Small cosmetics packers press powder pans into plastic cases, and each pan is held by a dot of cold, water-based glue in its well. Today the dots are set by hand with a squeeze bottle: slow, uneven and messy. These packers need a conveyor-mounted glue dispenser: a short belt conveyor that carries the cases under a dispensing head and doses every well as they pass. It stands in line between existing benches and moves between lines every few weeks. One operator works from one long side, and loads cases, sets the machine and refills glue there. Refilling must need no tools and give no access to the electrics.

It is a middle-priced machine. Buyers compare it with imported ones, but expect it to run for years and to be repaired with ordinary parts.

The maker is a small special-machine builder with mills, lathes, a saw and a press brake. It buys in laser cutting, welding, casting, moulding, printing, coating and catalogue parts.

| Need | Target or limit |
|---|---|
| Volume | 12 a year |
| Floor space, height | 1,700 × 600 mm, 1,250 mm |
| Belt height | 800 mm, to match the benches; floors uneven by up to 10 mm |
| Mass | 90 kg at most, moved by one person |
| Cases | up to 150 × 150 mm, 5 to 45 mm high; 8 kg on the belt |
| Dots | three rows of three, 15 mm apart across the belt and 30 mm along it, anywhere on the case; 0.02 ml ± 10% each |
| Output | 1,500 cases an hour, 3 hours on one filling |
| Belt speed | adjustable, 2 to 10 m/min |
| Supplies | 220 V, 10 A outlet; air at 5 to 6 bar |
| Safety | IEC 60204-1; no gap over 5 mm where the belt runs onto a roller; glue loses its pressure at an emergency stop or power failure |

The designer's answer:

## What an hour's work asks

1,500 cases × 9 dots × 0.02 ml is 270 ml of glue an hour, so three hours need 0.81 litre. One case comes every 2.4 s. At 5 m/min that leaves 200 mm from case to case, enough for a 150 mm case and a gap. At 10 m/min the rows pass 0.18 s apart, so the valve must open and shut well inside that time.

The belt load is light: 8 kg sliding at a friction of 0.35 drags with 27 N. The hard cases are elsewhere: glue under pressure, fingers near rollers, and a head that must suit many cases.

## Fitting it into 600 mm

| Choice | Taken | Weighed against it | Why that loses |
|---|---|---|---|
| Cabinet | under the belt | beside the conveyor | 280 over the rails + 290 for cabinet and door = 570 mm before any latch, and it keeps the operator away from the belt |
| Glue store | 1-litre jar in a pressure tank | 55 ml syringe barrel | empty after 12 minutes |
| Three dots | one valve, a manifold and three tips | three valves | bodies 30 wide cannot stand 15 apart |
| Belt support | plain sheet bed | carrying rollers | a small case dips between rollers while the tips stand 2 mm over it |
| Frame | slotted aluminium profile | welded steel | needs jigs and machined pads; at 12 a year these never pay, and the head, sensors and motor need slots to slide in |
| Motor | under the rails, with a timing belt | on the end of the roller shaft | stands 174 mm out from the rail where cases are taken off |

Two trestles of 30 × 60 profile carry 30 × 70 rails. The feet raise the machine by 13 mm or lower it by 8 mm before the casters touch. Wound fully up, they leave it standing on its wheels.

## Moving the belt without biting fingers

The rollers are 70 mm across, as high as the rails, so the belt's underside lies level with the bed and the rail tops. The motor's 1,400 rpm through 25:1 gives 56 rpm; at a radius of 36 mm that is 12.7 m/min. Its lowest speed of 90 rpm gives 0.8 m/min. The rated 8 N m pulls 8 / 0.036 = 222 N, far above the 27 N of drag.

The take-up moves 25 mm. Stretching a 3,040 mm belt by 0.3% uses under 5 mm of it, and the rest helps in lacing the belt. Two screws pull the tail axle, and turning one alone steers the belt.

The belt runs onto the drive roller from above and onto the tail roller from below. A folded guard fills the first wedge to 3 mm from the roller, or 3.3 mm at its crowned ends. A cover lies 3 mm under the return strand, of which the belt's sag takes up to about 2 mm. Bed and guard are folded 2 mm narrower than their gaps, and slotted shims take up the bending tolerance.

The belt has 10 mm beside it, so that it can wander without rubbing. Left open, that gap is twice the 5 mm allowed, and admits a fingertip at the drive roller. So a milled side guard on each rail covers it there, 1 mm over the belt and 3.3 mm over the roller's crowned ends. Beside both rollers the end blocks stand at full height, 1 mm from the rollers' ends. This leaves 5 mm between belt and block, so at the rollers the belt can wander only that far before it rubs. At the tail 5.3 mm stay open between the cover and the roller's crowned ends.

## From jar to three dots

Air at 0.5 to 4 bar drives the glue up a dip tube; a relief valve opens at 4.5 bar. At that pressure the 127 × 3 shell sees 0.45 × 121 / 6 = 9 MPa. The lid lifts with 0.45 × π/4 × 137² = 6.6 kN, or 1.66 kN on each of four M8 wing screws.

The valve has a 20 mm piston on a 3 mm needle. At 5 bar its 307 mm² gives 154 N against a spring that pushes 42 N shut and 53 N fully open. So it opens firmly, and shuts without air. The needle closes on a PEEK insert that can be pushed out and replaced. Between the glue seal and the air seal a weep hole opens to the outside, so a worn seal shows before glue and air mix.

Pressure and open time set the dose, and a stroke screw trims the lift up to 2 mm.

## Following the case

The head slides 170 mm along the bridge, so the outer tips reach both edges of the 200 mm belt. A self-locking height screw sets the tips from 5 to 55 mm over the belt. A keyed carriage keeps that height while the head moves across. The light beam lies 1.5 to 2.5 mm over the belt, low enough for a 5 mm case. Raised by 28 mm, it would pass over every case lower than 29.5 mm; so the sensors' shelves lie on the rails, and their brackets have only 1 mm of play each way. It crosses 32 mm ahead of the tips, and the controller works out the delay from belt speed.

## Stopping and refilling

Two emergency stops and both cabinet doors open a two-channel safety relay. It cuts the motor and both solenoids: the needle springs shut and the tank vents. A power failure does the same. A partition keeps the glue from the electrics, whose door needs a key; the tank door has a wing knob. The console hangs under belt height, so the operator loads the belt over it.

## Materials and processes for twelve a year

No piece has its own tooling. Nearly all sheet is drawn for laser and brake, with one thickness and simple bends in each piece; blocks are drawn for milling.

| Pieces | Material | Process, and what it asks |
|---|---|---|
| Legs, rails, ties, bridge | 6063-T6 | saw, drill, tap; square cuts, most joints with screws in the cores |
| Roller end blocks, side guards, motor plate, head plate, valve's air body and cap | 6061-T6 | mill, turn; then anodise |
| Roller shells, discs, hubs; shaft; axle | S235; S355; C45 | turn, mill keyway and flats; rollers pressed to shoulders, no weld to warp them |
| Bed, sensor brackets | 304 | laser, brake |
| Tank | 304 | turn, laser, TIG weld |
| Valve's glue body, seat, stroke screw, manifold; needle | 303; 420 | turn, mill; grind the needle |
| Seat insert, needle guide | PEEK | turn, press in |
| Nip guard, timing guard, console, cabinet | DC01 | laser, brake or roll, powder coat; most welded |
| Tail cover and strips | 5052-H32 | laser, brake, anodise |
| Case guide | acetal | mill |

Bought: belts, gearmotor, pulleys, bearings, seals, feet, casters, hinges, locks, air valves, regulators, fittings, tips, sensors and all switchgear.

## Order of assembly

1. Stretcher and ties, then the trestles.
2. Rails, cross members and slot nuts; slide the frame onto the legs.
3. Rollers with their bearings and blocks, nip guard, bed, belt, tail cover, side guards.
4. Gearmotor on its plate, guard back, pulleys, timing belt, guard cover.
5. Bridge, valve and head, sensors, air set.
6. Cabinet, switchgear, console, tank, wiring and hoses; doors last.

## Check against the brief

| Target | Verdict |
|---|---|
| Floor space, height | met: 1,504 mm with the belt fully stretched × 540, of 1,700 × 600; 1,091 mm of 1,250 with head and feet at their highest |
| Belt height, floor | met where the floor falls away: 800 mm, +13 / −8; a foot and its caster on a spot 10 mm too high miss by 2 mm, until the casters sit 2 mm higher |
| Mass | estimated 70 kg, on four casters; to be weighed |
| Cases | met: 170 mm between the guide and the side guard opposite, for 150; tips 5 to 55 mm up, for 5 to 45 |
| Belt load | met: 27 N of 222 N |
| Dot positions | met across the belt: pitch 15, outer tips reach both edges; the timed spacing along it is to be tested |
| Dot volume | to be tested |
| Output | belt speed allows it; hand loading and valve timing to be tested |
| One filling | met: 1 litre less about 40 ml under the dip tube lasts 3.6 h, for 3 |
| Refilling | no tools, and the electrics stay locked: met once the wing screws' torque is proven |
| Belt speed | met: 0.8 to 12.7 m/min, for 2 to 10 |
| Supplies | met: 1.3 A of 10; at 5 bar the valve opens with 154 N against 53 N |
| Roller gaps | missed by 0.3 mm at the tail roller: 5.3 mm between cover and roller beside the belt; 3.3 mm at most at the drive roller |
| Pressure release | met in the circuit; venting time to be tested |
| IEC 60204-1 | to be tested |
| Life, repair | wearing parts are bought or plainly machined; at 4,500 strokes an hour the valve needs a life test |
| Price | not costed; parts and hours must be added up before release |

Trade-offs, and what they leave open:
- One valve feeds three tips, so a partly blocked tip shifts glue to the others, and can take dots past ±10%. A routine check for this has to be laid down.
- The console's controls are only about 690 mm above the floor, low for a standing operator. A mock-up must show whether the console has to rise.
- Both emergency stops are on the operator's side. The air filter, the air shut-off and one sensor's clamp screws are on the other. Filter and shut-off must move across, unless the buyer, still to be asked, lets them stay. Because of the clamp screws, both sensors have one height, with their shelves on the rails: there the beam meets every case from 5 mm up, and no change of case calls for those screws.
- Each wing screw needs about 1,660 × 0.2 × 0.008 = 2.7 N m by hand to hold the lid at relief pressure, and more to squeeze its O-ring, which is still to be worked out. This must be proven.
- The two sensors are set to the same height by hand, each pressed down onto its rail before it is clamped.
- A belt that wanders at the tail roller widens the 5 mm on one side. There only the 5.3 mm between cover and roller limits the gap, and that is 0.3 mm too much. Cover strips milled from 5 to 4.5 mm would leave 4.8 mm there, and 2.5 mm under the belt for its sag of about 2 mm. This change is still to be made.

design.py (build123d, millimetres) builds the pieces and their assembly, and ends with product, the parts list, where each made piece names the folder of its shop programs. Its other words: bodies: what moves as one, the first standing still; joins: how the copies of a body hold; joints: a tree, each at 0 in the pose drawn; stops: copies that meet at the end of a range; couples: gears, screws, belts and cables; springs: their two ends; order: each copy with the way it comes from, and how far; show: about six seconds of the product at work; carries: the load of its use; yearly: how many are made in a year; spec: the ratings, loads, sizes and flows of such a product; drives: what moves each axis; tools: tool points with their payload; harnesses: wires and cables with their ends, holds and runs, cut to length. Part 1 of 7:

FILE: design.py
"""Conveyor glue dispenser: a flat belt on a profile stand, a bridge with a three-tip needle valve, and a cabinet for controls and glue tank."""
from collections import namedtuple
from math import asin, atan2, ceil, cos, degrees, hypot, pi, radians, sin, sqrt, tan

from build123d import *


# Slotted profile, slot I6 on a grid of 30
GRID = 30
PROFILE_R = 2
SLOT_MOUTH, SLOT_LIP, SLOT_WIDE, SLOT_SHOULDER, SLOT_FLOOR = 6.2, 3, 16.3, 5.4, 9.75
CORE_D, CORE_TAP, CORNER_VOID, WEB = 5, 20, 3.5, 2
KEY_HOLE = 5.5  # lets a hex key through to a screw head that lies in the slot
CAP_T = 3
SLOT_NUT_TOP, SLOT_NUT_H, SLOT_NUT_L = 1, 7, 17
GUSSET_LEG, GUSSET_W, GUSSET_T, GUSSET_HOLE = 29, 26, 4, 18

# Stand
TRESTLE_X = (-420, 440)
STAND_W = 510
POST_Y = (STAND_W - GRID) / 2
FOOT_D, FOOT_H, FOOT_HEX_H, FOOT_STEM_TOP = 60, 26, 5, 85
FOOT_PLATE_Z, FOOT_PLATE_T, FOOT_THREAD, FOOT_NUT_H = 50, 12, 12, 6
FOOT_SOCKET = 12
FOOT_NUT_Z = FOOT_PLATE_Z - FOOT_NUT_H
POST_Z, POST_L = FOOT_PLATE_Z + FOOT_PLATE_T, 96
FOOT_BAR_Z, FOOT_BAR_L = 113, STAND_W - 2 * GRID
LEG_Z, LEG_L = FOOT_BAR_Z + GRID / 2, 600
TIE_Z = 628
STRETCHER_X, STRETCHER_L = TRESTLE_X[0] + GRID, TRESTLE_X[1] - TRESTLE_X[0] - 2 * GRID
CASTER_Y, CASTER_TRAIL, CASTER_DROP, WHEEL_D, WHEEL_W, WHEEL_EDGE = 135, 15, 60, 60, 40, 7
CASTER_PLATE_T, CASTER_HOLES = 3, (GRID, 76)

# Conveyor
LENGTH, INSIDE_W = 1500, 220
RAIL_H, RAIL_X0, RAIL_X1, RAIL_SLOT = 70, -645, 680, 18
RAIL_IN, RAIL_Y, RAIL_OUT = INSIDE_W / 2, (INSIDE_W + GRID) / 2, INSIDE_W / 2 + GRID
AXIS_Z = LEG_Z + LEG_L + RAIL_H / 2
RAIL_TOP, RAIL_UNDER, UPPER_SLOT, LOWER_SLOT = AXIS_Z + RAIL_H / 2, AXIS_Z - RAIL_H / 2, AXIS_Z + RAIL_SLOT, AXIS_Z - RAIL_SLOT
CROSS_X = (-540, 20, 580)
NOSE_X = (LENGTH - RAIL_H) / 2
TAIL_X = -700
TAKE_UP = 25
BELT_W, BELT_T = 200, 2
BED_X0, BED_X1, BED_T = -650, 625, 1.5
BED_FLANGE, BED_NOTCH, BED_RELIEF, BED_SCREW_X = 28, (60, 30), 2, (-575, -200, 175, 550)
BED_LIP, BED_LIP_ANGLE = 12, 15
# Bed and nip guard are folded 2 under their gaps, to within 0.5; a shim picked from a set fills what is left at each screw
SHIM_W, SHIM_H, SHIM_T = 14, 18, 1
BED_W = INSIDE_W - 2 * SHIM_T
NIP_GAP, NIP_GUARD_T, NIP_GUARD_DROP, NIP_GUARD_FLANGE = 3, 2, 2, 26
COVER_T, COVER_EDGE, COVER_X1, COVER_LIP, COVER_SCREW_X = 2, 133, -455, 14, (-632, -480)
COVER_DROP = BELT_T + NIP_GAP
TONGUE_T, TONGUE_H, TONGUE_L, TONGUE_HOLES = 5, 56, 50, (13, 38)
CHEEK_L = 20  # beside the roller the tongue is as high as the rail; it ends short of the nip guard
ROLLER_D, ROLLER_L = RAIL_H, 208
ROLLER_BORE, ROLLER_SEAT, ROLLER_SEAT_L, CROWN, CROWN_L = 62, 63, 20, 0.3, 50
ROLLER_PRESS, SHAFT_PRESS, SHAFT_MIDDLE = 0.05, 0.04, 22
BEARING_BORE, BEARING_D, BEARING_W, BEARING_RELIEF, BEARING_ROOM = 17, 35, 10, 30, 3  # 6003-2RS C3, greased for life
SHAFT_D, JOURNAL_D, JOURNAL_END = 20, 16, 182
# A bearing's turning ring is tight (M6 in the hub, m5 on the shaft), and its standing ring slides (H7 in the block, g6 on the axle)
BEARING_SEAT, BEARING_NECK, AXLE_NECK = BEARING_D - 0.01, BEARING_BORE + 0.01, BEARING_BORE - 0.01
TAIL_BEARING_Y, BEARING_FLOAT = 91, 0.5
CIRCLIP_T, CIRCLIP_SLOT, CIRCLIP_GROOVE = 1, 1.1, 16.2  # DIN 471
AXLE_FLAT, POCKET_DEEP, TAKE_UP_Y, TAKE_UP_SEAT = 14, 18.5, 10, -22
AXLE_PLAY, TAKE_UP_THREAD, TAKE_UP_HOLE, TAKE_UP_SINK = 0.2, 8, 8.2, 14
AXLE_END, TAKE_UP_L = RAIL_IN + POCKET_DEEP - AXLE_PLAY, 55
KEEPER_GROOVE, KEEPER_OFF = 14.6, 8.1
PINCH_X, PINCH_SINK = -15, 8
PINCH_L, PINCH_FLOOR = 12, 18
DRAIN_D, DRAIN_DROP = 4, 12
GUIDE_X, GUIDE_L, GUIDE_W, GUIDE_T, GUIDE_RELIEF, GUIDE_PITCH = -340, 100, 60, 7, 3, 35
SIDE_GUARD_X, SIDE_GUARD_L, SIDE_GUARD_W = 650, 150, 50  # from over the bed to 10 past the drive roller's axis

# Drive
MOTOR_X, MOTOR_Z, MOTOR_SQUARE, GEARHEAD_L, MOTOR_L, MOTOR_CORNER = 548, 610, 90, 52, 174, 20
MOTOR_OFFSET, MOTOR_PCD, MOTOR_SHAFT_D, MOTOR_SHAFT_L, MOTOR_BOSS = 18, 104, 15, 38, 36
MOTOR_SHAFT_Z = MOTOR_Z + MOTOR_OFFSET
MOTOR_OUTLET, MOTOR_OUTLET_L = (2 - MOTOR_SQUARE / 2, -GEARHEAD_L - 30, 0), 10  # for its cable
PLATE_T, PLATE_X0, PLATE_X1, PLATE_X2, PLATE_Z0 = 10, 500, 605, 645, 560
PLATE_WAIST = AXIS_Z - RAIL_H / 2
PLATE_KNEE = PLATE_WAIST - PLATE_X2 + PLATE_X1
PLATE_SCREW_X, PLATE_SINK, PLATE_SINK_D = (535, 615), 5, 11.5
PULLEY_TEETH, PULLEY_PITCH, PULLEY_Y, PULLEY_HUB, PULLEY_FACE, PULLEY_FLANGE = 30, 5, 153, 9, 17, 1.5
PULLEY_HUB_D, PULLEY_FLANGE_D, HUB_KEYWAY, MOTOR_TAP = 34, 52, 2.3, 18
PITCH_CIRCLE = PULLEY_TEETH * PULLEY_PITCH / pi
PULLEY_D = PITCH_CIRCLE - 1.14
PULLEY_SCREW, TIMING_W, TIMING_T, TIMING_TEETH, TOOTH_W, TOOTH_H = 5.5, 15, 1.7, 116, 3, 2
PULLEY_CENTRES, PULLEY_SLOPE = hypot(NOSE_X - MOTOR_X, AXIS_Z - MOTOR_SHAFT_Z), degrees(atan2(AXIS_Z - MOTOR_SHAFT_Z, NOSE_X - MOTOR_X))
KEY_W, KEY_L, KEY_SUNK, KEY_Y = 5, 20, 3, 165  # DIN 6885
GUARD_Y, GUARD_DEEP, GUARD_T, GUARD_X0, GUARD_X1, GUARD_Z0, GUARD_R = RAIL_OUT + PLATE_T, 40, 1.5, 493, 600, 557, 14
PILLAR_D, PILLAR_L, PILLAR_STUD = 12, GUARD_DEEP - 2 * GUARD_T, 11
PILLARS = ((512, AXIS_Z), (633, AXIS_Z), (512, 685), (MOTOR_X, 572))

# Bridge and head
BRIDGE_X, BRIDGE_H = 5, 200
BRIDGE_Z, BRIDGE_BACK = RAIL_TOP + BRIDGE_H + GRID / 2, BRIDGE_X - GRID / 2
HEAD_Y, HEAD_DOWN, HEAD_UP = 13, 22, 28
HEAD_PLATE_W, HEAD_PLATE_T, HEAD_PLATE_Z0, HEAD_PLATE_Z1 = 40, 8, 925, 1050
HEAD_SCREW_Y, HEAD_SCREW_Z, HEAD_ACROSS, HEAD_STOP_SCREW = 13, 7, 85, 8  # the outer tips reach the belt's edges
CARRIAGE_W, CARRIAGE_T, CARRIAGE_CHEEK, CARRIAGE_KEY, CARRIAGE_SCREW_Y, CARRIAGE_PLAY = 74, 10, 3, 2.5, 29, 0.1
CARRIAGE_SINK, CARRIAGE_SINK_D = 2, 11
HEIGHT_THREAD, HEIGHT_SCREW_L, HEIGHT_HOLE, RIB_Z, RIB_H, RIB_OUT = 5, 100, 5.2, 56, 10, 10.5
VALVE_W, VALVE_Z = 30, 897
VALVE_X = BRIDGE_BACK - CARRIAGE_T - HEAD_PLATE_T - VALVE_W / 2
# Heights in the valve count from the underside of its fluid body.
FLUID_H, AIR_H = 33, 40
CAP_FLANGE, CAP_H, CAP_NECK = 5, 22, 16
AIR_TOP = FLUID_H + AIR_H
SEAT_THREAD, SEAT_THREAD_L, SEAT_FLANGE, SEAT_END, SEAT_NOSE, SEAT_RING_Z = (14, 1), 8, 6, -22, 15, 12.5
SEAT_D, SEAT_FLATS, SEAT_GROOVE, SEAT_GROOVE_W, OUTLET_THREAD = 20, 17, 9.6, 2, (10, 1)
CHAMBER_D, CHAMBER_TOP, GUIDE_SEAT, SEAT_BORE = 12, 25, 7.5, 6.5
INSERT_H, ORIFICE, SEAT_ANGLE, SEAT_MOUTH, PEEK_PRESS = 6, 2, 60, 4.5, 0.06
GLUE_PORT_Z, GLUE_FLAT, GLUE_FLAT_H, GLUE_TAP, GLUE_DRILL = 19.5, 12.9, 18, 11, 13  # the flat is the seat of the elbow's sealing ring
AIR_PORT_Z, PORT_L, WEEP_Z, VENT_D = 50, 6, 36, 2
LIP_SEAL_D, LIP_SEAL_Z, LIP_SEAL_H = 7, 27, 3
LIP_SEAL_ROOM, LIP_SEAL_FEED = 0.4, 5  # room under the lips, and the hole that lets the glue's pressure into the cup
LIP_SEAL_FLOOR = LIP_SEAL_Z - LIP_SEAL_ROOM
ROD_SEAL_D, ROD_SEAL_Z, RETAINER_Z, RETAINER_H, RETAINER_NOSE = 5.5, 38.5, 40.5, 7.5, 2.5
RETAINER_THREAD, RETAINER_TAP, RETAINER_SLOT = (10, 1), 11.5, (1.6, 1.2)
CYLINDER_D, CYLINDER_Z, PISTON_Z, PISTON_H, PISTON_GROOVE, PISTON_GROOVE_W = 20, 54, 55, 8, 16.6, 2.65
NEEDLE_D, NEEDLE_HOLE, NEEDLE_TOP, NEEDLE_THREAD_L, LIFT = 3, 3.2, 67, 14, 2
NEEDLE_GUIDE_H, NEEDLE_GUIDE_FLAT, WINDOW_D, WINDOW_H = CHAMBER_TOP - INSERT_H - 0.3, 2.5, 5.6, 2
SPRING_D, SPRING_WIRE, SPRING_L, SPRING_FREE, SPRING_COILS, SPRING_POCKET = 12, 1.4, 22, 30, 6, 12.5
SPRING_TOP = PISTON_Z + PISTON_H + SPRING_L
BODY_HOLES, BODY_SCREW_SINK, BODY_SINK_D, CAP_SCREWS = (13, 18), 4, 5.8, 22
MOUNT_Y, MOUNT_Z, MOUNT_SINK, MOUNT_SINK_D = 9, 47, 3, 8
BODY_TAP, CAP_TAP, MOUNT_TAP, PILLAR_TAP, PLUG_TAP, OUTLET_TAP = 7, 8, 8.5, 11, 7.5, 6
STROKE_PITCH, KNOB_D, KNOB_Z, KNOB_H = 0.75, 13, 110, 14
STROKE_THREAD = (8, STROKE_PITCH)
MANIFOLD, MANIFOLD_TOP = (20, 54, 25), -12
MANIFOLD_Z = MANIFOLD_TOP - MANIFOLD[2]
GALLERY_Z, OUTLET_SEAL, FEED_D = 8.5, 3, 3
INLET_L = MANIFOLD_TOP - SEAT_END
TIP_PITCH, ADAPTER_HEX, TIP_HUB, TIP_L = 15, 3, 16, 29
LUER_NOSE, LUER_L, LUER_TAPER, LUER_TIGHT = 4, 7.5, 0.06, 0.04  # Luer lock, ISO 80369-7; the thread draws the tip on until it is so tight
LUER_COLLAR, LUER_CREST, LUER_MAJOR, LUER_LEAD, LUER_GROOVE, LUER_PROUD, LUER_SPARE = 10.5, 7, 8, 5, 1.7, 2.1, 1.5  # the collar and its thread
TIP_LUGS = (7.8, 3, 1)
LUER_ROOT = LUER_NOSE + LUER_TAPER * LUER_L
ADAPTER_THREAD_L, PORT_SEAL_T = 5.5, 1
TIP_Y, GALLERY_L = (-TIP_PITCH, 0, TIP_PITCH), MANIFOLD[1] / 2 + TIP_PITCH + 3
SENSOR_X, SENSOR_Y, SENSOR, SENSOR_HOLES = -75, 124, (31, 20, 11), 25.4
SENSOR_HOLE_OFF, SENSOR_LEAD, LEAD_D = 6, 28, 4
SENSOR_OUTLET = (2.5 - SENSOR[0] / 2, SENSOR[1] / 2 - 2.5, 0)
SHELF_L, SHELF_W, SHELF_T, SHELF_H = 34, 35, 2, 65
SHELF_TOP, SENSOR_PLAY = RAIL_TOP + SHELF_T, 2  # the shelf is pressed down onto the rail, and lies level with the belt
LENS, MASK_T, MASK_SLIT, SENSOR_WASHER_T = (25, 8), 0.5, (8, 1), 1

# Air set
SOLENOID_X, SOLENOID, COIL, SOLENOID_HOLES = 105, (40, 17, 30), (39, 15, 26), 26
SOLENOID_Z, SOLENOID_SINK = UPPER_SLOT + 2, 4.5
SOLENOID_OUT, SOLENOID_IN, SOLENOID_VENT = -5, 12, -12
SOLENOID_PORTS = ((SOLENOID_OUT, 1), (SOLENOID_IN, -1), (SOLENOID_VENT, -1))  # x, and on top or underneath
SOLENOID_TAP, SOLENOID_WAY = 4.5, 2.5
SPOOL_Z, SPOOL_D, SPOOL_BORE, SPOOL_WAIST, SPOOL_ENDS, SPOOL_LANDS, SPOOL_TRAVEL = -7.5, 3.95, 4, 2, (-16, 36), (-12.5, 9.5), 3
REGULATOR_X, REGULATOR_OFF, REGULATOR_Z, REGULATOR_W = 354, 35, 705, 40
REGULATOR_NECK, REGULATOR_NECK_H, BOWL_THREAD = 30, 12, 29
BRACKET_W, BRACKET_T, BRACKET_H, BRACKET_L, BRACKET_HOLES = 50, 3, 31, 56, 32
GAUGE_D, GAUGE_OUT, DIAL_D = 40, 29, 37
DIAL_Z, DIAL_T, DIAL_SWEEP, DIAL_STEPS, POINTER_PIN = 24, 0.6, 270, 10, 1.5
ELBOW_OUT, ELBOW_DOWN, NIPPLE_H, SHUT_OFF_L, SLEEVE_L, SLEEVE_TRAVEL, COUPLER_L = 19, 24, 8, 50, 34, 8, 24
SLEEVE_Z, SLEEVE_BORE, SLEEVE_VENT, SLEEVE_GROOVE, CROSS_HOLES, CROSS_HOLE_D = 2, 16.1, 7, (13, 25), (17, 25), 4
TEE_L, TEE_AF, TEE_NECK, TEE_BRANCH = 38, 27, 5, 24
G18, G14 = (9.73, 0.907), (13.16, 1.337)  # G1/8 and G1/4, ISO 228
M5_STUD_L, PUSH_IN_STUD_L, G18_STUD_L, G14_STUD_L = 4, 5.5, 7, 10  # threaded ends of fittings
TEE_PORT_L, GAUGE_PORT_L, G14_PORT_L, BOWL_THREAD_L = 6, 8.5, 12.5, 8

# Cabinet
CABINET_X, CABINET_L, CABINET_H, CABINET_T = -110, 550, 450, 1.5
CABINET_FRONT, CABINET_DEEP = -145, 270
CABINET_BACK, CABINET_TOP = CABINET_FRONT + CABINET_DEEP, TIE_Z - GRID / 2
CABINET_Z = CABINET_TOP - CABINET_H / 2
# Places in the cabinet count from the middle of its length and height, and from the conveyor's centre line.
SIDE_LIP, ROOF_LIP, ROOF_T, WELD_GAP = 32, 30, 2, 0.3
PARTITION_X, MULLION_X, MULLION_W, MULLION_T = 55, 54, 22, 2
CONTROL_OPENING, TANK_OPENING = (SIDE_LIP - CABINET_L / 2, MULLION_X - MULLION_W / 2), (MULLION_X + MULLION_W / 2, CABINET_L / 2 - SIDE_LIP)
HANGER_X, HANGER_T = (-256, 73, 256), 5  # next to the side walls and the partition
DOOR_LAP, DOOR_H, DOOR_DEEP, DOOR_GAP, DOOR_OPEN = 8, 410, 18, 2, 120
DOOR_Y = CABINET_BACK + DOOR_GAP + DOOR_DEEP
GASKET_W, GASKET_T, GASKET_PROUD = 10, 3, 4
HINGE_X, HINGE_Y, HINGE_Z, HINGE_FRAME_HOLES, HINGE_DOOR_X, HINGE_DOOR_HOLES = 264, DOOR_Y + 5, 140, 46, 28, 20
HINGE_T, HINGE_BAR_W, HINGE_BAR_T = 4, 24, 6
LOCK_IN, LOCK_D, LOCK_L, CAM_L, CAM_T, CAM_SQUARE = 25, 22, 18, 31, 4, 8
LOCK_X, LATCH_X = CONTROL_OPENING[1] - LOCK_IN, TANK_OPENING[0] + LOCK_IN
LOCK_GRIP = DOOR_Y - CABINET_BACK + MULLION_T
INTERLOCK, INTERLOCK_HOLES, INTERLOCK_TAP, INTERLOCK_BUSH, INTERLOCK_GAP = (26, 36, 13), 22, 10, 5, 3
HOLDER_REACH, HOLDER_FOOT, HOLDER_H, HOLDER_T, HOLDER_HOLE = 43, 26, 40, 2, 17
HOLDER_X, HOLDER_Y = (PARTITION_X - CABINET_T, PARTITION_X), DOOR_Y - CABINET_T - INTERLOCK_GAP - 2 * INTERLOCK[2]
INTERLOCK_OFF, INTERLOCK_Z = 29.5, (-70, -150)  # for control door and tank door; the second lies below the way of lid and jar
INTERLOCK_AT = [(x + side * INTERLOCK_OFF, z) for x, side, z in zip(HOLDER_X, (-1, 1), INTERLOCK_Z)]
SPEED_AT, SPEED, SPEED_BODY, SPEED_HOLES = (-10, 130), (60, 100, 4), (52, 78, 95), 90
SPEED_KNOB_AT, SPEED_KNOB_D, SPEED_KNOB_H, SPEED_SPINDLE = (0, -12, SPEED[2]), 22, 14, 6
SPEED_TERMINALS = {name: (-20 + k * 5, SPEED_BODY[1] / 2, -70) for k, name in enumerate("L N COM RUN U1 U2 Z2 T1 T2".split())}
REFERENCE_TERMINALS = {name: (-20 + k * 5, SPEED_BODY[1] / 2, -25) for k, name in enumerate(("AO", "AG"))}
# The glands in the roof, by what passes through them
LEAD_GLAND_AT = {"Emitter lead": (-62, 70), "Receiver lead": (-36, 70), "Solenoid lead": (-10, 70), "Dump lead": (-52, 100)}
CABLE_GLAND_AT = {"Stop lead": (-80, 100), "Panel cable": (-195, 55)}
HOSE_GLAND_AT = {"Glue hose": (85, 70), "Tank air tube": (125, 70)}
LARGE_GLAND_AT = {"Motor cable": (22, 70), "Station cable": (-105, 62)}
MAINS_GLAND, PARTITION_GLAND = (40, 80), (40, -105)
SMALL_GLAND, LARGE_GLAND, GLAND_PLAY = 12, 16, 0.5  # M12 and M16
WALL_STUD, DOOR_STUD, FRAME_EARTH_X, RING_T = (-60, 40), (-90, -10), 38, 1
WELD_STUD_L, WELD_FLANGE, WELD_FLANGE_T = 16, 7.5, 1  # ISO 13918 PT M6
BOARD_X, BOARD, BOARD_HOLES, BOSS_D, BOSS_L = -93, (280, 380, 2), (260, 362), 14, 16
DIN_Z, DIN_X, DIN_L, DIN_HOLES = (80, -80), 15, 250, 225
DIN_W, DIN_H, DIN_T = 35, 7.5, 1
DUCT_Z, DUCT_L, RISER_X, RISER_L = (160, 0, -160), (100, 240, 240), -125, 340
DUCT_X, DUCT_W, DUCT_H, DUCT_T, DUCT_SLOT, DUCT_PITCH, DUCT_HOLE = -110, 25, 60, 1.5, 8, 20, 20
MOUNT_W, MOUNT_H = 19, 7  # cable tie mounts
FLOOR_STUDS, DOOR_STUDS = ((-101, 30), (-155, 30)), ((-136, -40), (-165, -40))  # for the clamps of loom and speed cable
LOOM_D, SIGNAL_CABLE_D, P_CLIP_W, P_CLIP_T, P_CLIP_OFF = 12, 5, 10, 1.6, 8
CABLE_RAIL_Y, CABLE_RAIL_W, CABLE_RAIL_T = 0, 16, 3
RAIL_TIE_X = {"Panel cable": -180, "Station cable": -92, "Stop lead": -72, "Dump lead": -58,
              "Emitter lead": -45, "Receiver lead": -32, "Solenoid lead": -19, "Motor cable": 6}
TIE_SLOT, TIE_SLOTS_APART = (3, 7), 7

# Operator's side: console and main switch, the glue's air set and a second emergency stop hang on the far rail and leg
CONSOLE_X, CONSOLE_Z, CONSOLE_L, CONSOLE_DEEP, CONSOLE_FRONT, CONSOLE_SLOPE = -325, 610, 310, 115, 60, 20
CONSOLE_T, CONSOLE_LIP, CONSOLE_UPSTAND, CONSOLE_BACK_H, CONSOLE_WING = 2, 24, 16, 147, 95
CONSOLE_SCREW_X, CONSOLE_COVER_HOLES, CONSOLE_GLAND_Z = (-225, -45, 135), (270, 85), 36
PANEL_X, PANEL, PANEL_BODY, PANEL_HOLES, PANEL_TAP, SCREEN = -74, (140, 104, 7), (118, 92, 30), (130, 80), 5.5, (95, 54, 1)
STATION_X, STATION_BODY = 74, (118, 76, 40)
BEZEL_D, BEZEL_H, STOP_TRAVEL, BUTTON_TRAVEL = 29, 6, 5, 4
EMERGENCY_AT, BUTTON_AT = (-40, -12), {"start": (8, 22), "stop": (44, 22), "reset": (8, -22), "purge": (44, -22)}
STATION_NETS = "S11 D1 S21 D2 S33 RESET START STOP PURGE +24V"
STRIP_X, STRIP_Y, STRIP_H, STRIP_PITCH = 32, 26, 10, 5  # the terminal strip on the back of touch panel and control station
SWITCH_X, SWITCH_Z, SWITCH_BOX, SWITCH_BOX_HOLES, SWITCH_GLANDS, BOX_TAP = -205, 64, (80, 100, 72), (60, 80), 40, 10
SWITCH_W, SWITCH_HOLES, SWITCH_T, SWITCH_TAP = 48, 36, 5, 12
STOP_BOX_Z, STOP_BOX, STOP_LUG_T, STOP_LUG_HOLES = 675, (68, 68, 56), 3, ((-GRID / 2, -41), (GRID / 2, 41))
AIR_PLATE_X, AIR_PLATE_Z, AIR_PLATE_T, AIR_PLATE_SCREW_X = (188, 334), (672, 757), 5, (235, 285)
MINI_AT, DUMP_AT = (315, 690), (205, 702)
MINI_W, MINI_L, MINI_PORT, MINI_BONNET, MINI_BONNET_L, MINI_HOLES = 26, 32, 32, 18, 18, ((-11, -8), (11, 8))  # the tank regulator

# Switchgear: its rail and place along it, its sizes, and the names of its upper and lower terminals in tiers of so many poles
Device = namedtuple("Device", "row x wide high deep shoulder poles upper lower")
TERMINAL_PITCH, TERMINAL_DROP, TIER, END_STOP_W, WIRE_HOLE = 5.2, 9, 12, 6, 3.6


def terminal_block(row, x, names, tiers=1):
    """Feed-through terminals; the lower side of each is primed."""
    poles, taller = ceil(len(names.split()) / tiers), (tiers - 1) * TIER
    return Device(row, x, poles * TERMINAL_PITCH, 48, 42 + taller, 34 + taller, poles, names, " ".join(f"{name}'" for name in names.split()))


SWITCHGEAR = {
    "PLC": Device(0, -58, 90, 90, 70, 44, 11, "24V 0V SS X0 X1 X2 X3 X4 X5 X6 X7", "- - - - COM Y0 Y1 Y2 Y3 - FE"),
    "Station terminals": terminal_block(0, 7, STATION_NETS, 2),
    "Stop terminals": terminal_block(0, 26, "D1 F1 D2 F2", 2),
    "Dump terminals": terminal_block(0, 37, "V+ V-"),
    "Sensor terminals": terminal_block(0, 56, "E+ E- R+ R- BEAM"),
    "Solenoid terminals": terminal_block(0, 74.5, "V+ V-"),
    "Motor terminals": terminal_block(0, 96.5, "U1 U2 Z2 T1 T2 TH1 TH2", 2),
    "Earth terminals": terminal_block(0, 120, "1 2 3 4 5"),
    "Circuit breaker": Device(1, -85, 36, 82, 70, 30, 2, "1 3", "2 4"),
    "Contactor": Device(1, -44, 45, 58, 57, 34, 5, "1 3 5 21 A1", "2 4 6 22 A2"),
    "Run relay": Device(1, -13, 16, 78, 62, 30, 3, "11 14 12", "A1 - A2"),
    "Power supply": Device(1, 17.5, 35, 90, 55, 32, 2, "V- V+", "L N"),
    "Fuse terminal": Device(1, 44, 8, 72, 56, 36, 1, "1", "2"),
    "Plus block": Device(1, 58.5, 21, 48, 52, 46, 3, "1 2 3 4 5 6", "7 8 9 10 11 12"),
    "Minus block": Device(1, 79.5, 21, 48, 52, 46, 4, "1 2 3 4 5 6 7 8", "9 10 11 12 13 14 15 16"),
    "Safety relay": Device(1, 101.5, 22.5, 96, 110, 50, 4, "S11 S12 S21 S22 S33 14 24 34", "A1 A2 S34 - 13 23 33 -"),
    "Interlock terminals": terminal_block(1, 118, "F1 G1 F2 G2", 2),
    "Tank door terminals": terminal_block(1, 128.5, "G1 S12 G2 S22", 2),
}
END_STOPS = ((0, -106), (0, -10), (0, 83), (0, 136), (1, -106), (1, 137))
# The PLC's two ports for screened cables lie on top of its nose, in front of the ducts; FG and SH take the screens, and are joined to FE inside
PANEL_PINS, SPEED_PINS, PORT_X, PORT_DROP = ("V+", "V-", "A", "B", "FG"), ("AO", "AG", "SH"), (15, -20), 6

# Glue tank
TANK_X, TANK_D, TANK_WALL, TANK_H = 156, 127, 3, 140
TANK_BASE, TANK_BASE_T, TANK_HOLES = 150, 6, 124
FLANGE_D, FLANGE_FLATS, FLANGE_T, FLANGE_RECESS, LID_PCD, LID_T = 176, 148, 12, 2, 156, 10
LID_PORTS = {"dip": (-36, -17), "vent": (36, -17), "gauge": (36, 17), "relief": (-36, 17)}
HANDLE_D, HANDLE_L, HANDLE_H, HANDLE_R = 8, 110, 48, 16
LID_RING, LID_CORD, LID_GROOVE, LID_SPIGOT, LID_THREAD, LID_SCREW_L = 130, 3, 2.3, 2, 8, 120
SPACER_D, SPACER_WALL, SPACER_L = 14, 2.5, 100
LID_GROOVE_D = (LID_RING - 1, LID_RING + 2 * LID_CORD + 1)
FLANGE_Z = TANK_BASE_T + TANK_H - FLANGE_RECESS
LID_Z = FLANGE_Z + FLANGE_T
DIP_D, DIP_L, DIP_OUT, DIP_FITTING_H, UNION_H, UNION_GRIP = 6.35, 200, 46, 28, 22, 15
LID_LIFT = DIP_L - DIP_OUT - LID_T + 4  # until the dip tube clears the flange
PLUG_D, PLUG_ROOT, PLUG_L, SOCKET_D, SOCKET_L = 8, 13, 14, 16, 36  # the two hoses' quick couplings
COCK_W, COCK_STEM, COCK_PLUG, COCK_WAY = 20, 34, 12, 4  # the tank's vent valve, whose stem lifts it over the gauge
COCK_PLUG_Z, COCK_WAY_Z, COCK_H = COCK_STEM + 4, COCK_STEM + 11, COCK_STEM + 22
JAR_D, JAR_FOOT, JAR_H, JAR_WALL, BAIL_WIRE, BAIL_REACH, BAIL_EAR = 108, 102, 135, 1.2, 2.5, 36, 8
AIR_ELBOW_SIZE, GLUE_ELBOW_SIZE = (9, 4), (12, DIP_D)  # across flats, and tube

# Standard parts
PITCH = {3: 0.5, 4: 0.7, 5: 0.8, 6: 1, 8: 1.25, 12: 1.75}
CLEAR = {3: 3.4, 4: 4.5, 5: 5.5, 6: 6.6, 8: 9}
CAP_HEAD = {3: (5.5, 2.5), 4: (7, 3), 5: (8.5, 4), 6: (10, 5), 8: (13, 6)}
BUTTON_HEAD = {3: (5.7, 1.65, 2), 4: (7.6, 2.2, 2.5), 5: (9.5, 2.75, 3), 6: (10.5, 3.3, 4)}
CLINCH_HOLE = 5.4
WASHER_T, LOCK_WASHER_T = 1.6, 0.7  # ISO 7089 and DIN 6798, M6
COUNTERSINK = 2.24  # ISO 10642 head, in diameters
POINT, RUN_OUT = 0.3, 3  # a drill's point in diameters, and its depth under a thread in pitches
RELIEF, LEAD_IN = 2, 0.8  # width of a thread's relief, and length of a seat's chamfer
TAP_DRILL = {8: 6.8, 12: 10.2, G18: 8.8}

X, Y, Z = Vector(1, 0, 0), Vector(0, 1, 0), Vector(0, 0, 1)
O = (0, 0, 0)
SIDES = (-1, 1)
BASE = (Align.CENTER, Align.CENTER, Align.MIN)


def at(point, axis=Z, across=None):
    """A place whose z runs along axis, and whose x runs along across."""
    return Plane(point, across or (Y if abs(axis.X) > 0.9 else X), axis).location


def side_plane(y):
    """The plane at y on which sketches take x and z."""
    return Plane.XZ.offset(-y)


def rod(d, start, way, length, mode=Mode.ADD):
    with Locations(Plane(start, z_dir=way)):
        Cylinder(d / 2, length, align=BASE, mode=mode)


def bore(d, start, way, depth):
    rod(d, start, way, depth, Mode.SUBTRACT)


def drilled(d, start, way, depth):
    """A blind hole that ends in the drill's point."""
    bore(d, start, way, depth)
    with Locations(Plane(Vector(start) + way * depth, z_dir=way)):
        Cone(d / 2, 0, POINT * d, align=BASE, mode=Mode.SUBTRACT)


def sized(thread):
    """Diameter and pitch of a coarse thread d, or of (d, pitch)."""
    return thread if isinstance(thread, tuple) else (thread, PITCH[thread])


def core(thread):
    d, pitch = sized(thread)
    return TAP_DRILL.get(thread, round(d - pitch, 2))


def relief(thread):
    d, pitch = sized(thread)
    return round(d - 1.4 * pitch, 1)


def tapped(thread, start, way, depth):
    d, pitch = sized(thread)
    bore(d, start, way, depth)
    drilled(core(thread), start, way, depth + RUN_OUT * pitch)


def block(xs, ys, zs, mode=Mode.ADD):
    with Locations((min(xs), min(ys), min(zs))):
        Box(*(abs(b - a) for a, b in (xs, ys, zs)), align=Align.MIN, mode=mode)


def about(size):
    return -size / 2, size / 2


def grid(dx, dy):
    return [(a * dx / 2, b * dy / 2) for a in SIDES for b in SIDES]


def hexagon(flats, start, way, length, mode=Mode.ADD):
    with BuildSketch(Plane(at(start, way))) as outline:
        RegularPolygon(flats / 2, 6, major_radius=False)
    extrude(outline.sketch, length, dir=way, mode=mode)


def turned(*points, mode=Mode.ADD):
    """Revolves an outline of (diameter, z) about z."""
    with BuildSketch(Plane.XZ) as outline:
        Polygon(*[(d / 2, z) for d, z in points], align=None)
    revolve(outline.sketch, Axis.Z, mode=mode)


def channel_section(width, depth, t):
    """Sheet folded to a U with an inside radius of t: its back on y = 0, its legs toward -y."""
    with BuildSketch() as section:
        with Locations((0, -depth)):
            RectangleRounded(width, 2 * depth, 2 * t)
            RectangleRounded(width - 2 * t, 2 * (depth - t), t, mode=Mode.SUBTRACT)
            Rectangle(width, depth, align=(Align.CENTER, Align.MAX), mode=Mode.SUBTRACT)
    return section.sketch


def angle_section(a, b, t):
    """Sheet folded to an L with an inside radius of t: its heel at the origin, its legs along x and y."""
    with BuildSketch() as section:
        with Locations((a, b)):
            RectangleRounded(2 * a, 2 * b, 2 * t)
            RectangleRounded(2 * (a - t), 2 * (b - t), t, mode=Mode.SUBTRACT)
        Rectangle(a, b, align=Align.MIN, mode=Mode.INTERSECT)
    return section.sketch


def folded_section(t, *corners):
    """Sheet folded with an inside radius of t: one face runs through the corners, and the metal lies to its right."""
    face = [Vector(corner) for corner in corners]
    rights = [(b - a).normalized().cross(Z) for a, b in zip(face, face[1:])]
    turns = list(zip(rights[:1] + rights, rights + rights[-1:]))
    back = [corner + (a + b) * (t / (1 + a.dot(b))) for corner, (a, b) in zip(face, turns)]
    with BuildSketch() as section:
        Polygon(*back, *face[::-1], align=None)
        for *pair, (a, b) in list(zip(face, back, turns))[1:-1]:
            for corner, r in zip(pair, (t, 2 * t) if a.cross(b).Z > 0 else (2 * t, t)):
                fillet(section.vertices().sort_by_distance(corner)[0], r)
    return section.sketch


# ---------------------------------------------------------------- Standard parts

def make_cap_screw(d, length):
    head, key = CAP_HEAD[d]
    with BuildPart() as screw:
        turned((0, -length), (0.8 * d, -length), (d, 0.1 * d - length), (d, 0), (head, 0), (head, 0.9 * d), (0.9 * head, d), (0, d))
        hexagon(key, (0, 0, d), -Z, 0.55 * d, Mode.SUBTRACT)
    return screw.part


def make_button_screw(d, length):
    head, high, key = BUTTON_HEAD[d]
    with BuildPart() as screw:
        with BuildSketch(Plane.XZ):
            with BuildLine():
                crown, rim = (0.62 * key, high), (head / 2, 0.15 * high)
                Polyline(crown, (0, high), (0, -length), (0.4 * d, -length), (d / 2, 0.1 * d - length), (d / 2, 0), (head / 2, 0), rim)
                RadiusArc(crown, rim, 0.55 * head)
            make_face()
        revolve(axis=Axis.Z)
        hexagon(key, (0, 0, high), -Z, 0.6 * high, Mode.SUBTRACT)
    return screw.part


def make_countersunk_screw(d, length):
    with BuildPart() as screw:
        turned((0, -length), (0.8 * d, -length), (d, 0.1 * d - length), (d, -0.62 * d), (COUNTERSINK * d, 0), (0, 0))
        hexagon(BUTTON_HEAD[d][2], O, -Z, 0.44 * d, Mode.SUBTRACT)
    return screw.part


def make_set_screw(d, length):
    with BuildPart() as screw:
        turned((0, -length), (0.8 * d, -length), (d, 0.1 * d - length), (d, 0), (0, 0))
        hexagon(d / 2, O, -Z, 0.45 * d, Mode.SUBTRACT)
    return screw.part


def make_stud(d, length):
    with BuildPart() as stud:
        rod(d, O, Z, length)
    return stud.part


def make_weld_stud():
    with BuildPart() as stud:
        rod(WELD_FLANGE, O, Z, WELD_FLANGE_T)
        rod(6, O, Z, WELD_STUD_L)
    return stud.part


def make_nut(d, flats, high):
    with BuildPart() as nut:
        hexagon(flats, O, Z, high)
        turned((d, 0), (0.98 * flats, 0), (1.2 * flats, 0.08 * flats), (1.2 * flats, high - 0.08 * flats), (0.98 * flats, high), (d, high), mode=Mode.INTERSECT)
    return nut.part


def make_insert_nut():
    """M5, with a nylon insert in its crown."""
    with BuildPart() as nut:
        add(make_nut(5, 8, 4.7))
        turned((5, 4.7), (7.5, 4.7), (6.4, 6.2), (5, 6.2))
    return nut.part


def make_ring(inside, outside, high):
    """A washer, a bearing ring or a plain tube."""
    with BuildPart() as ring:
        turned((inside, 0), (outside, 0), (outside, high), (inside, high))
    return ring.part


def make_lock_washer():
    """Its teeth are pressed flat."""
    with BuildPart() as washer:
        add(make_ring(6.4, 11, LOCK_WASHER_T))
        with PolarLocations(5.5, 12):
            Box(2.4, 0.5, LOCK_WASHER_T, align=BASE, mode=Mode.SUBTRACT)
    return washer.part


def make_shim():
    """It hangs on its screw, the z axis; the slot opens toward -x."""
    with BuildPart() as shim:
        with BuildSketch():
            with Locations(((SHIM_H - SHIM_W) / 2, 0)):
                RectangleRounded(SHIM_H, SHIM_W, 1)
            with Locations((-SHIM_W / 2, 0)):
                SlotCenterToCenter(SHIM_W, CLEAR[6], mode=Mode.SUBTRACT)
        extrude(amount=SHIM_T)
    return shim.part


def make_o_ring(inside, cord):
    with BuildPart() as ring:
        Torus((inside + cord) / 2, cord / 2)
    return ring.part


def make_clinch_nut():
    with BuildPart() as nut:
        turned((4, -0.9), (CLINCH_HOLE, -0.9), (CLINCH_HOLE, 0), (7.9, 0), (7.9, 2), (4, 2))
    return nut.part


def make_slot_nut(d, length=SLOT_NUT_L, holes=(0,)):
    """Slot nut I6: the profile's face is z = 0, and the slot runs along x."""
    half = [(2.9, -SLOT_NUT_TOP), (2.9, -SLOT_LIP), (5.3, -SLOT_LIP), (5.3, -5.5), (3, -SLOT_NUT_TOP - SLOT_NUT_H)]
    with BuildPart() as nut:
        with BuildSketch(Plane.YZ):
            Polygon(*half[::-1], *[(-y, z) for y, z in half], align=None)
        extrude(amount=length / 2, both=True)
        for x in holes:
            bore(d, (x, 0, 0), -Z, SLOT_FLOOR)
    return nut.part


def make_slot_bar():
    """Flat on top, so that the slot's mouth stays free for the carriage's key."""
    with BuildPart() as bar:
        add(make_slot_nut(6, CARRIAGE_W, about(2 * CARRIAGE_SCREW_Y)))
        block(about(CARRIAGE_W), about(SLOT_MOUTH), (-SLOT_LIP, 0), Mode.SUBTRACT)
    return bar.part


def make_gusset():
    """Die-cast corner bracket: its heel at the origin, its legs along x and z."""
    with BuildPart() as gusset:
        with BuildSketch(Plane.XZ):
            Polygon((0, 0), (GUSSET_LEG, 0), (GUSSET_LEG, GUSSET_T), (GUSSET_T, GUSSET_LEG), (0, GUSSET_LEG), align=None)
        extrude(amount=GUSSET_W / 2, both=True)
        block((GUSSET_T, GUSSET_LEG), about(GUSSET_W - 2 * GUSSET_T), (GUSSET_T, GUSSET_LEG), Mode.SUBTRACT)
        bore(CLEAR[6], (GUSSET_HOLE, 0, 0), Z, GUSSET_T)
        bore(CLEAR[6], (0, 0, GUSSET_HOLE), X, GUSSET_T)
    return gusset.part


def make_end_cap(cells):
    with BuildPart() as cap:
        with BuildSketch():
            RectangleRounded(cells * GRID, GRID, PROFILE_R)
        extrude(amount=CAP_T)
        fillet(cap.edges().group_by(Axis.Z)[-1], 1)
        with GridLocations(GRID, GRID, cells, 1):
            rod(CORE_D + 0.04, O, -Z, 8)
    return cap.part


def make_key():
    with BuildPart() as key:
        with BuildSketch():
            SlotOverall(KEY_L, KEY_W)
        extrude(amount=KEY_W)
    return key.part


def make_circlip():
    with BuildPart() as clip:
        with BuildSketch():
            with Locations((0, -0.4)):
                Circle(10)
            with Locations((-2.6, 10), (2.6, 10)):
                Circle(1.9)
                Circle(0.85, mode=Mode.SUBTRACT)
            Circle(CIRCLIP_GROOVE / 2, mode=Mode.SUBTRACT)
            Rectangle(1.6, 14, align=(Align.CENTER, Align.MIN), mode=Mode.SUBTRACT)
        extrude(amount=CIRCLIP_T)
    return clip.part


def make_screw_keeper():
    """Internal circlip that keeps a take-up screw's head in its block."""
    with BuildPart() as clip:
        with BuildSketch():
            Circle(KEEPER_GROOVE / 2)
            with Locations((0, 0.4)):
                Circle(5.8, mode=Mode.SUBTRACT)
            with Locations((-3.2, 4.4), (3.2, 4.4)):
                Circle(1.7)
                Circle(0.85, mode=Mode.SUBTRACT)
            Rectangle(3.2, KEEPER_GROOVE, align=(Align.CENTER, Align.MIN), mode=Mode.SUBTRACT)
        extrude(amount=CIRCLIP_T)
    return clip.part


def make_gland(d, cable):
    """Its seal is closed on the cable."""
    flats, top = d + 3, 13 + 0.75 * d
    with BuildPart() as gland:
        turned((0, -8), (d, -8), (d, 5.5), (1.1 * flats, 5.5), (1.1 * flats, top - 6), (d, top), (0, top))
        hexagon(flats, O, Z, 3.5)
        Hole(cable / 2 + 0.1)
    return gland.part


# ---------------------------------------------------------------- Slotted profile

def profile_section(cores, width):
    """One cell, or two along x, each round a core hole: a slot in every outer face, and a hollow between the cells."""
    half, face = width / 2, GRID / 2
    floor = SLOT_WIDE / 2 - SLOT_FLOOR + SLOT_SHOULDER
    flank = [(floor, -SLOT_FLOOR), (SLOT_WIDE / 2, -SLOT_SHOULDER), (SLOT_WIDE / 2, -SLOT_LIP), (SLOT_MOUTH / 2, -SLOT_LIP), (SLOT_MOUTH / 2, 1)]
    with BuildSketch() as section:
        RectangleRounded(2 * half, GRID, PROFILE_R)
        with Locations(*[Location((x, s * face), 90 - 90 * s) for x in cores for s in SIDES], *[Location((s * half, 0), -90 * s) for s in SIDES]):
            Polygon(*flank, *[(-x, y) for x, y in flank[::-1]], align=None, mode=Mode.SUBTRACT)
        with Locations(*grid(2 * (half - CORNER_VOID), GRID - 2 * CORNER_VOID)):
            Circle(CORNER_VOID / 2, mode=Mode.SUBTRACT)
        with Locations(*[(x, 0) for x in cores]):
            Circle(CORE_D / 2, mode=Mode.SUBTRACT)
        if len(cores) == 2:
            neck, belly = max(cores) - SLOT_WIDE / 2 - WEB, max(cores) - face + SLOT_FLOOR
            quarter = [(belly, floor), (neck, floor + belly - neck), (neck, face - WEB)]
            right = [(x, -y) for x, y in quarter[::-1]] + quarter
            Polygon(*right, *[(-x, -y) for x, y in right], align=None, mode=Mode.SUBTRACT)
    return section.sketch


SQUARE, WIDE, TALL = ((0,), GRID), (about(GRID), 2 * GRID), (about(2 * RAIL_SLOT), RAIL_H)


def tap_ends(kind, length, ends=(0, 1)):
    for x in kind[0]:
        for end in ends:
            bore(6, (x, 0, end * length), -Z if end else Z, CORE_TAP)


def key_holes(z):
    for x in WIDE[0]:
        bore(KEY_HOLE, (x, -GRID / 2, z), Y, GRID)


# ---------------------------------------------------------------- Stand

def make_leg():
    with BuildPart() as leg:
        extrude(profile_section(*WIDE), LEG_L)
        tap_ends(WIDE, LEG_L)
        key_holes(TIE_Z - LEG_Z)
    return leg.part


def make_post():
    with BuildPart() as post:
        extrude(profile_section(*WIDE), POST_L)
        tap_ends(WIDE, POST_L, ends=(0,))
        key_holes(FOOT_BAR_Z - POST_Z)
    return post.part


def make_foot_bar():
    with BuildPart() as bar:
        extrude(profile_section(*WIDE), FOOT_BAR_L)
        tap_ends(WIDE, FOOT_BAR_L)
        for side in SIDES:
            key_holes(FOOT_BAR_L / 2 + side * RAIL_Y)
    return bar.part


def make_tie():
    with BuildPart() as tie:
        extrude(profile_section(*WIDE), INSIDE_W)
        tap_ends(WIDE, INSIDE_W)
        for z in WIDE[0]:
            bore(KEY_HOLE, (-GRID, 0, INSIDE_W / 2 + z), X, 2 * GRID)
    return tie.part


def make_stretcher():
    with BuildPart() as stretcher:
        extrude(profile_section(*WIDE), STRETCHER_L)
        tap_ends(WIDE, STRETCHER_L)
    return stretcher.part


def make_foot_plate():
    with BuildPart() as plate:
        with BuildSketch():
            RectangleRounded(2 * GRID, GRID, PROFILE_R)
        extrude(amount=FOOT_PLATE_T)
        Hole(FOOT_THREAD / 2)
        with Locations(*[at((x, 0, 0), -Z) for x in WIDE[0]]):
            CounterSinkHole(CLEAR[6] / 2, COUNTERSINK * 6 / 2, counter_sink_angle=90)
    return plate.part


def make_foot_pad():
    with BuildPart() as pad:
        turned((0, 0), (FOOT_D - 2, 0), (FOOT_D, 1), (FOOT_D, 7), (32, FOOT_H), (0, FOOT_H))
        bore(FOOT_THREAD, (0, 0, FOOT_H), -Z, FOOT_SOCKET)
    return pad.part


def make_foot_stem():
    with BuildPart() as stem:
        turned((0, FOOT_H - FOOT_SOCKET), (FOOT_THREAD, FOOT_H - FOOT_SOCKET), (FOOT_THREAD, FOOT_STEM_TOP - 1), (FOOT_THREAD - 2, FOOT_STEM_TOP), (0, FOOT_STEM_TOP))
        hexagon(19, (0, 0, FOOT_H), Z, FOOT_HEX_H)
    return stem.part


def make_caster_plate():
    with BuildPart() as plate:
        with BuildSketch():
            RectangleRounded(CASTER_HOLES[0] + 16, CASTER_HOLES[1] + 16, 6)
            with Locations(*grid(*CASTER_HOLES)):
                Circle(CLEAR[6] / 2, mode=Mode.SUBTRACT)
        extrude(amount=-CASTER_PLATE_T)
        turned((0, -CASTER_PLATE_T), (36, -CASTER_PLATE_T), (36, -9), (10, -9), (10, -12.1), (18, -12.1), (18, -14), (0, -14))
    return plate.part


def make_caster_fork():
    """Its hood follows the wheel to below the axle."""
    hood, cheek, top = WHEEL_D / 2 + 3, 18, CASTER_DROP - 9
    with BuildPart() as fork:
        with BuildSketch(Plane.YZ):
            with Locations((CASTER_TRAIL, -CASTER_DROP)):
                Circle(hood)
                Polygon((-hood, 0), (-hood, -5), (-7, 2 - cheek), (0, 0), align=None, mode=Mode.INTERSECT)
                Circle(cheek)
                Polygon((-hood, 0), (cheek - 1, 0), (15, top), (-hood, top), align=None)
        extrude(amount=WHEEL_W / 2 + 3, both=True)
        with BuildSketch(Pos(0, CASTER_TRAIL, 0)):
            RectangleRounded(WHEEL_W + 6, 2 * hood, WHEEL_EDGE + 3)
        extrude(amount=-CASTER_DROP - hood, mode=Mode.INTERSECT)
        with BuildSketch(Pos(0, CASTER_TRAIL, -12)):
            RectangleRounded(WHEEL_W + 1, WHEEL_D + 2, WHEEL_EDGE + 1)
        extrude(amount=-CASTER_DROP - hood, mode=Mode.SUBTRACT)
        bore(10.2, O, -Z, 13)
        rod(8, (-WHEEL_W / 2 - 3, CASTER_TRAIL, -CASTER_DROP), X, WHEEL_W + 6)
        for side in SIDES:
            hexagon(13, (side * (WHEEL_W / 2 + 3), CASTER_TRAIL, -CASTER_DROP), X * side, 5)
    return fork.part


def make_caster_wheel():
    with BuildPart() as wheel:
        Cylinder(WHEEL_D / 2, WHEEL_W)
        fillet(wheel.edges().filter_by(GeomType.CIRCLE), WHEEL_EDGE)
        Hole(4.1)
    return wheel.part


# ---------------------------------------------------------------- Conveyor

def make_side_rail():
    """Its height lies along x, its length along z."""
    with BuildPart() as rail:
        extrude(profile_section(*TALL), RAIL_X1 - RAIL_X0)
        for x in (trestle + cell for trestle in TRESTLE_X for cell in WIDE[0]):
            bore(KEY_HOLE, (-RAIL_H / 2, 0, x - RAIL_X0), X, RAIL_H)
        for x in CROSS_X:
            bore(KEY_HOLE, (-RAIL_SLOT, -GRID / 2, x - RAIL_X0), Y, GRID)
    return rail.part

def make_cross_member():
    with BuildPart() as member:
        extrude(profile_section(*SQUARE), INSIDE_W)
        tap_ends(SQUARE, INSIDE_W)
    return member.part


def end_block(rail_end):
    """A round nose about the origin that butts on the rail at x = rail_end, with a tongue that laps the rail's inner face, y = 0, and a full-height cheek beside the roller."""
    way = 1 if rail_end > 0 else -1
    for high, end, thick in ((RAIL_H, rail_end, GRID), (TONGUE_H, rail_end + way * TONGUE_L, -TONGUE_T), (RAIL_H, way * CHEEK_L, -TONGUE_T)):
        with BuildSketch(Plane.XZ) as outline:
            Circle(high / 2)
            with Locations((end / 2, 0)):
                Rectangle(abs(end), high)
        extrude(outline.sketch, thick, dir=Y)
    for x in TONGUE_HOLES:
        for z in TALL[0]:
            bore(CLEAR[6], (rail_end + way * x, 0, z), -Y, TONGUE_T)


def head_block(deep):
    end_block(RAIL_X1 - NOSE_X)
    bore(BEARING_D, (0, -TONGUE_T, 0), Y, TONGUE_T + deep)  # housing seat 6003
    with Locations(at((0, -TONGUE_T, 0), Y)):
        Cone(BEARING_D / 2 + LEAD_IN, BEARING_D / 2, LEAD_IN, align=BASE, mode=Mode.SUBTRACT)
    bore(BEARING_RELIEF, (0, deep, 0), Y, BEARING_ROOM)


def make_near_head_block():
    """The drive shaft is located between the floors of the two seats; this one is deeper, so that the frame's width cannot load the balls."""
    with BuildPart() as head:
        head_block(BEARING_W + BEARING_FLOAT)
        bore(DRAIN_D, (0, 0, DRAIN_DROP), Y, GRID)  # vents and drains the blind seat; this block's z points down
    return head.part


def make_far_head_block():
    """It slides over its bearing by hand; the drive shaft passes through."""
    with BuildPart() as head:
        head_block(BEARING_W)
        bore(SHAFT_D, O, Y, GRID)
    return head.part


def tail_block(up):
    """The axle slides in a pocket. A brass-tipped screw from the top, which lies toward up, locks the take-up screw."""
    with BuildPart() as tail:
        end_block(RAIL_X0 + NOSE_X)
        with BuildSketch(side_plane(POCKET_DEEP)):
            with Locations((TAKE_UP / 2, 0)):
                RectangleRounded(TAKE_UP + BEARING_BORE, AXLE_FLAT, 4.2)
        extrude(amount=POCKET_DEEP + TONGUE_T, dir=-Y, mode=Mode.SUBTRACT)
        bore(TAKE_UP_HOLE, (0, TAKE_UP_Y, 0), -X, RAIL_H / 2)
        bore(TAKE_UP_SINK, (TAKE_UP_SEAT, TAKE_UP_Y, 0), -X, RAIL_H / 2)
        bore(KEEPER_GROOVE, (TAKE_UP_SEAT - KEEPER_OFF, TAKE_UP_Y, 0), -X, CIRCLIP_SLOT)
        pinch = Vector(PINCH_X, TAKE_UP_Y) + up * PINCH_FLOOR
        bore(PINCH_SINK, pinch, up, RAIL_H / 2)
        bore(6, pinch, -up, PINCH_FLOOR)
    return tail.part


def make_near_tail_block():
    return tail_block(-Z)


def make_far_tail_block():
    return tail_block(Z)


def make_slider_bed():
    """Its top is z = 0. Both ends are turned down, so that belt and lace meet no cut edge; the flanges end short of them and of the tongues."""
    start, end = BED_X0 + BED_NOTCH[0], BED_X1 - BED_NOTCH[1]
    drop = BED_LIP * tan(radians(BED_LIP_ANGLE))
    with BuildPart() as bed:
        extrude(Plane.XZ * folded_section(BED_T, (BED_X0, -drop), (BED_X0 + BED_LIP, 0), (BED_X1 - BED_LIP, 0), (BED_X1, -drop)), BED_W / 2, both=True)
        for side in SIDES:
            block((start - BED_RELIEF, end + BED_RELIEF), (side * (BED_W / 2 - 2 * BED_T), side * BED_W / 2), (-BED_T, 0), Mode.SUBTRACT)
        extrude(Plane.YZ.offset(start) * channel_section(BED_W, BED_FLANGE, BED_T), end - start, dir=X)
        for x in BED_SCREW_X:
            bore(CLEAR[6], (x, -RAIL_IN, UPPER_SLOT - RAIL_TOP), Y, INSIDE_W)
    return bed.part


def make_nip_guard():
    """Fills the wedge under the belt from the bed to the drive roller, whose axis is x = 0. Its top is z = 0; its flanges are shimmed to the head blocks' tongues."""
    wide, clear = BED_W - 2 * TONGUE_T, ROLLER_D / 2 + NIP_GAP
    start, tip = BED_X1 + 1 - NOSE_X, -sqrt(clear ** 2 - (ROLLER_D / 2 - NIP_GUARD_DROP - NIP_GUARD_T) ** 2)
    with BuildPart() as guard:
        extrude(Plane.YZ.offset(start) * channel_section(wide, NIP_GUARD_FLANGE, NIP_GUARD_T), -clear - start, dir=X)
        block((-clear, tip), about(wide - 4 * NIP_GUARD_T), (-NIP_GUARD_T, 0))
        block((BED_RELIEF - clear, tip), about(BED_W), (-NIP_GUARD_T, 0))
        for x in TONGUE_HOLES:
            bore(CLEAR[6], (RAIL_X1 - NOSE_X - x, -RAIL_IN, UPPER_SLOT - RAIL_TOP + NIP_GUARD_DROP), Y, INSIDE_W)
    return guard.part
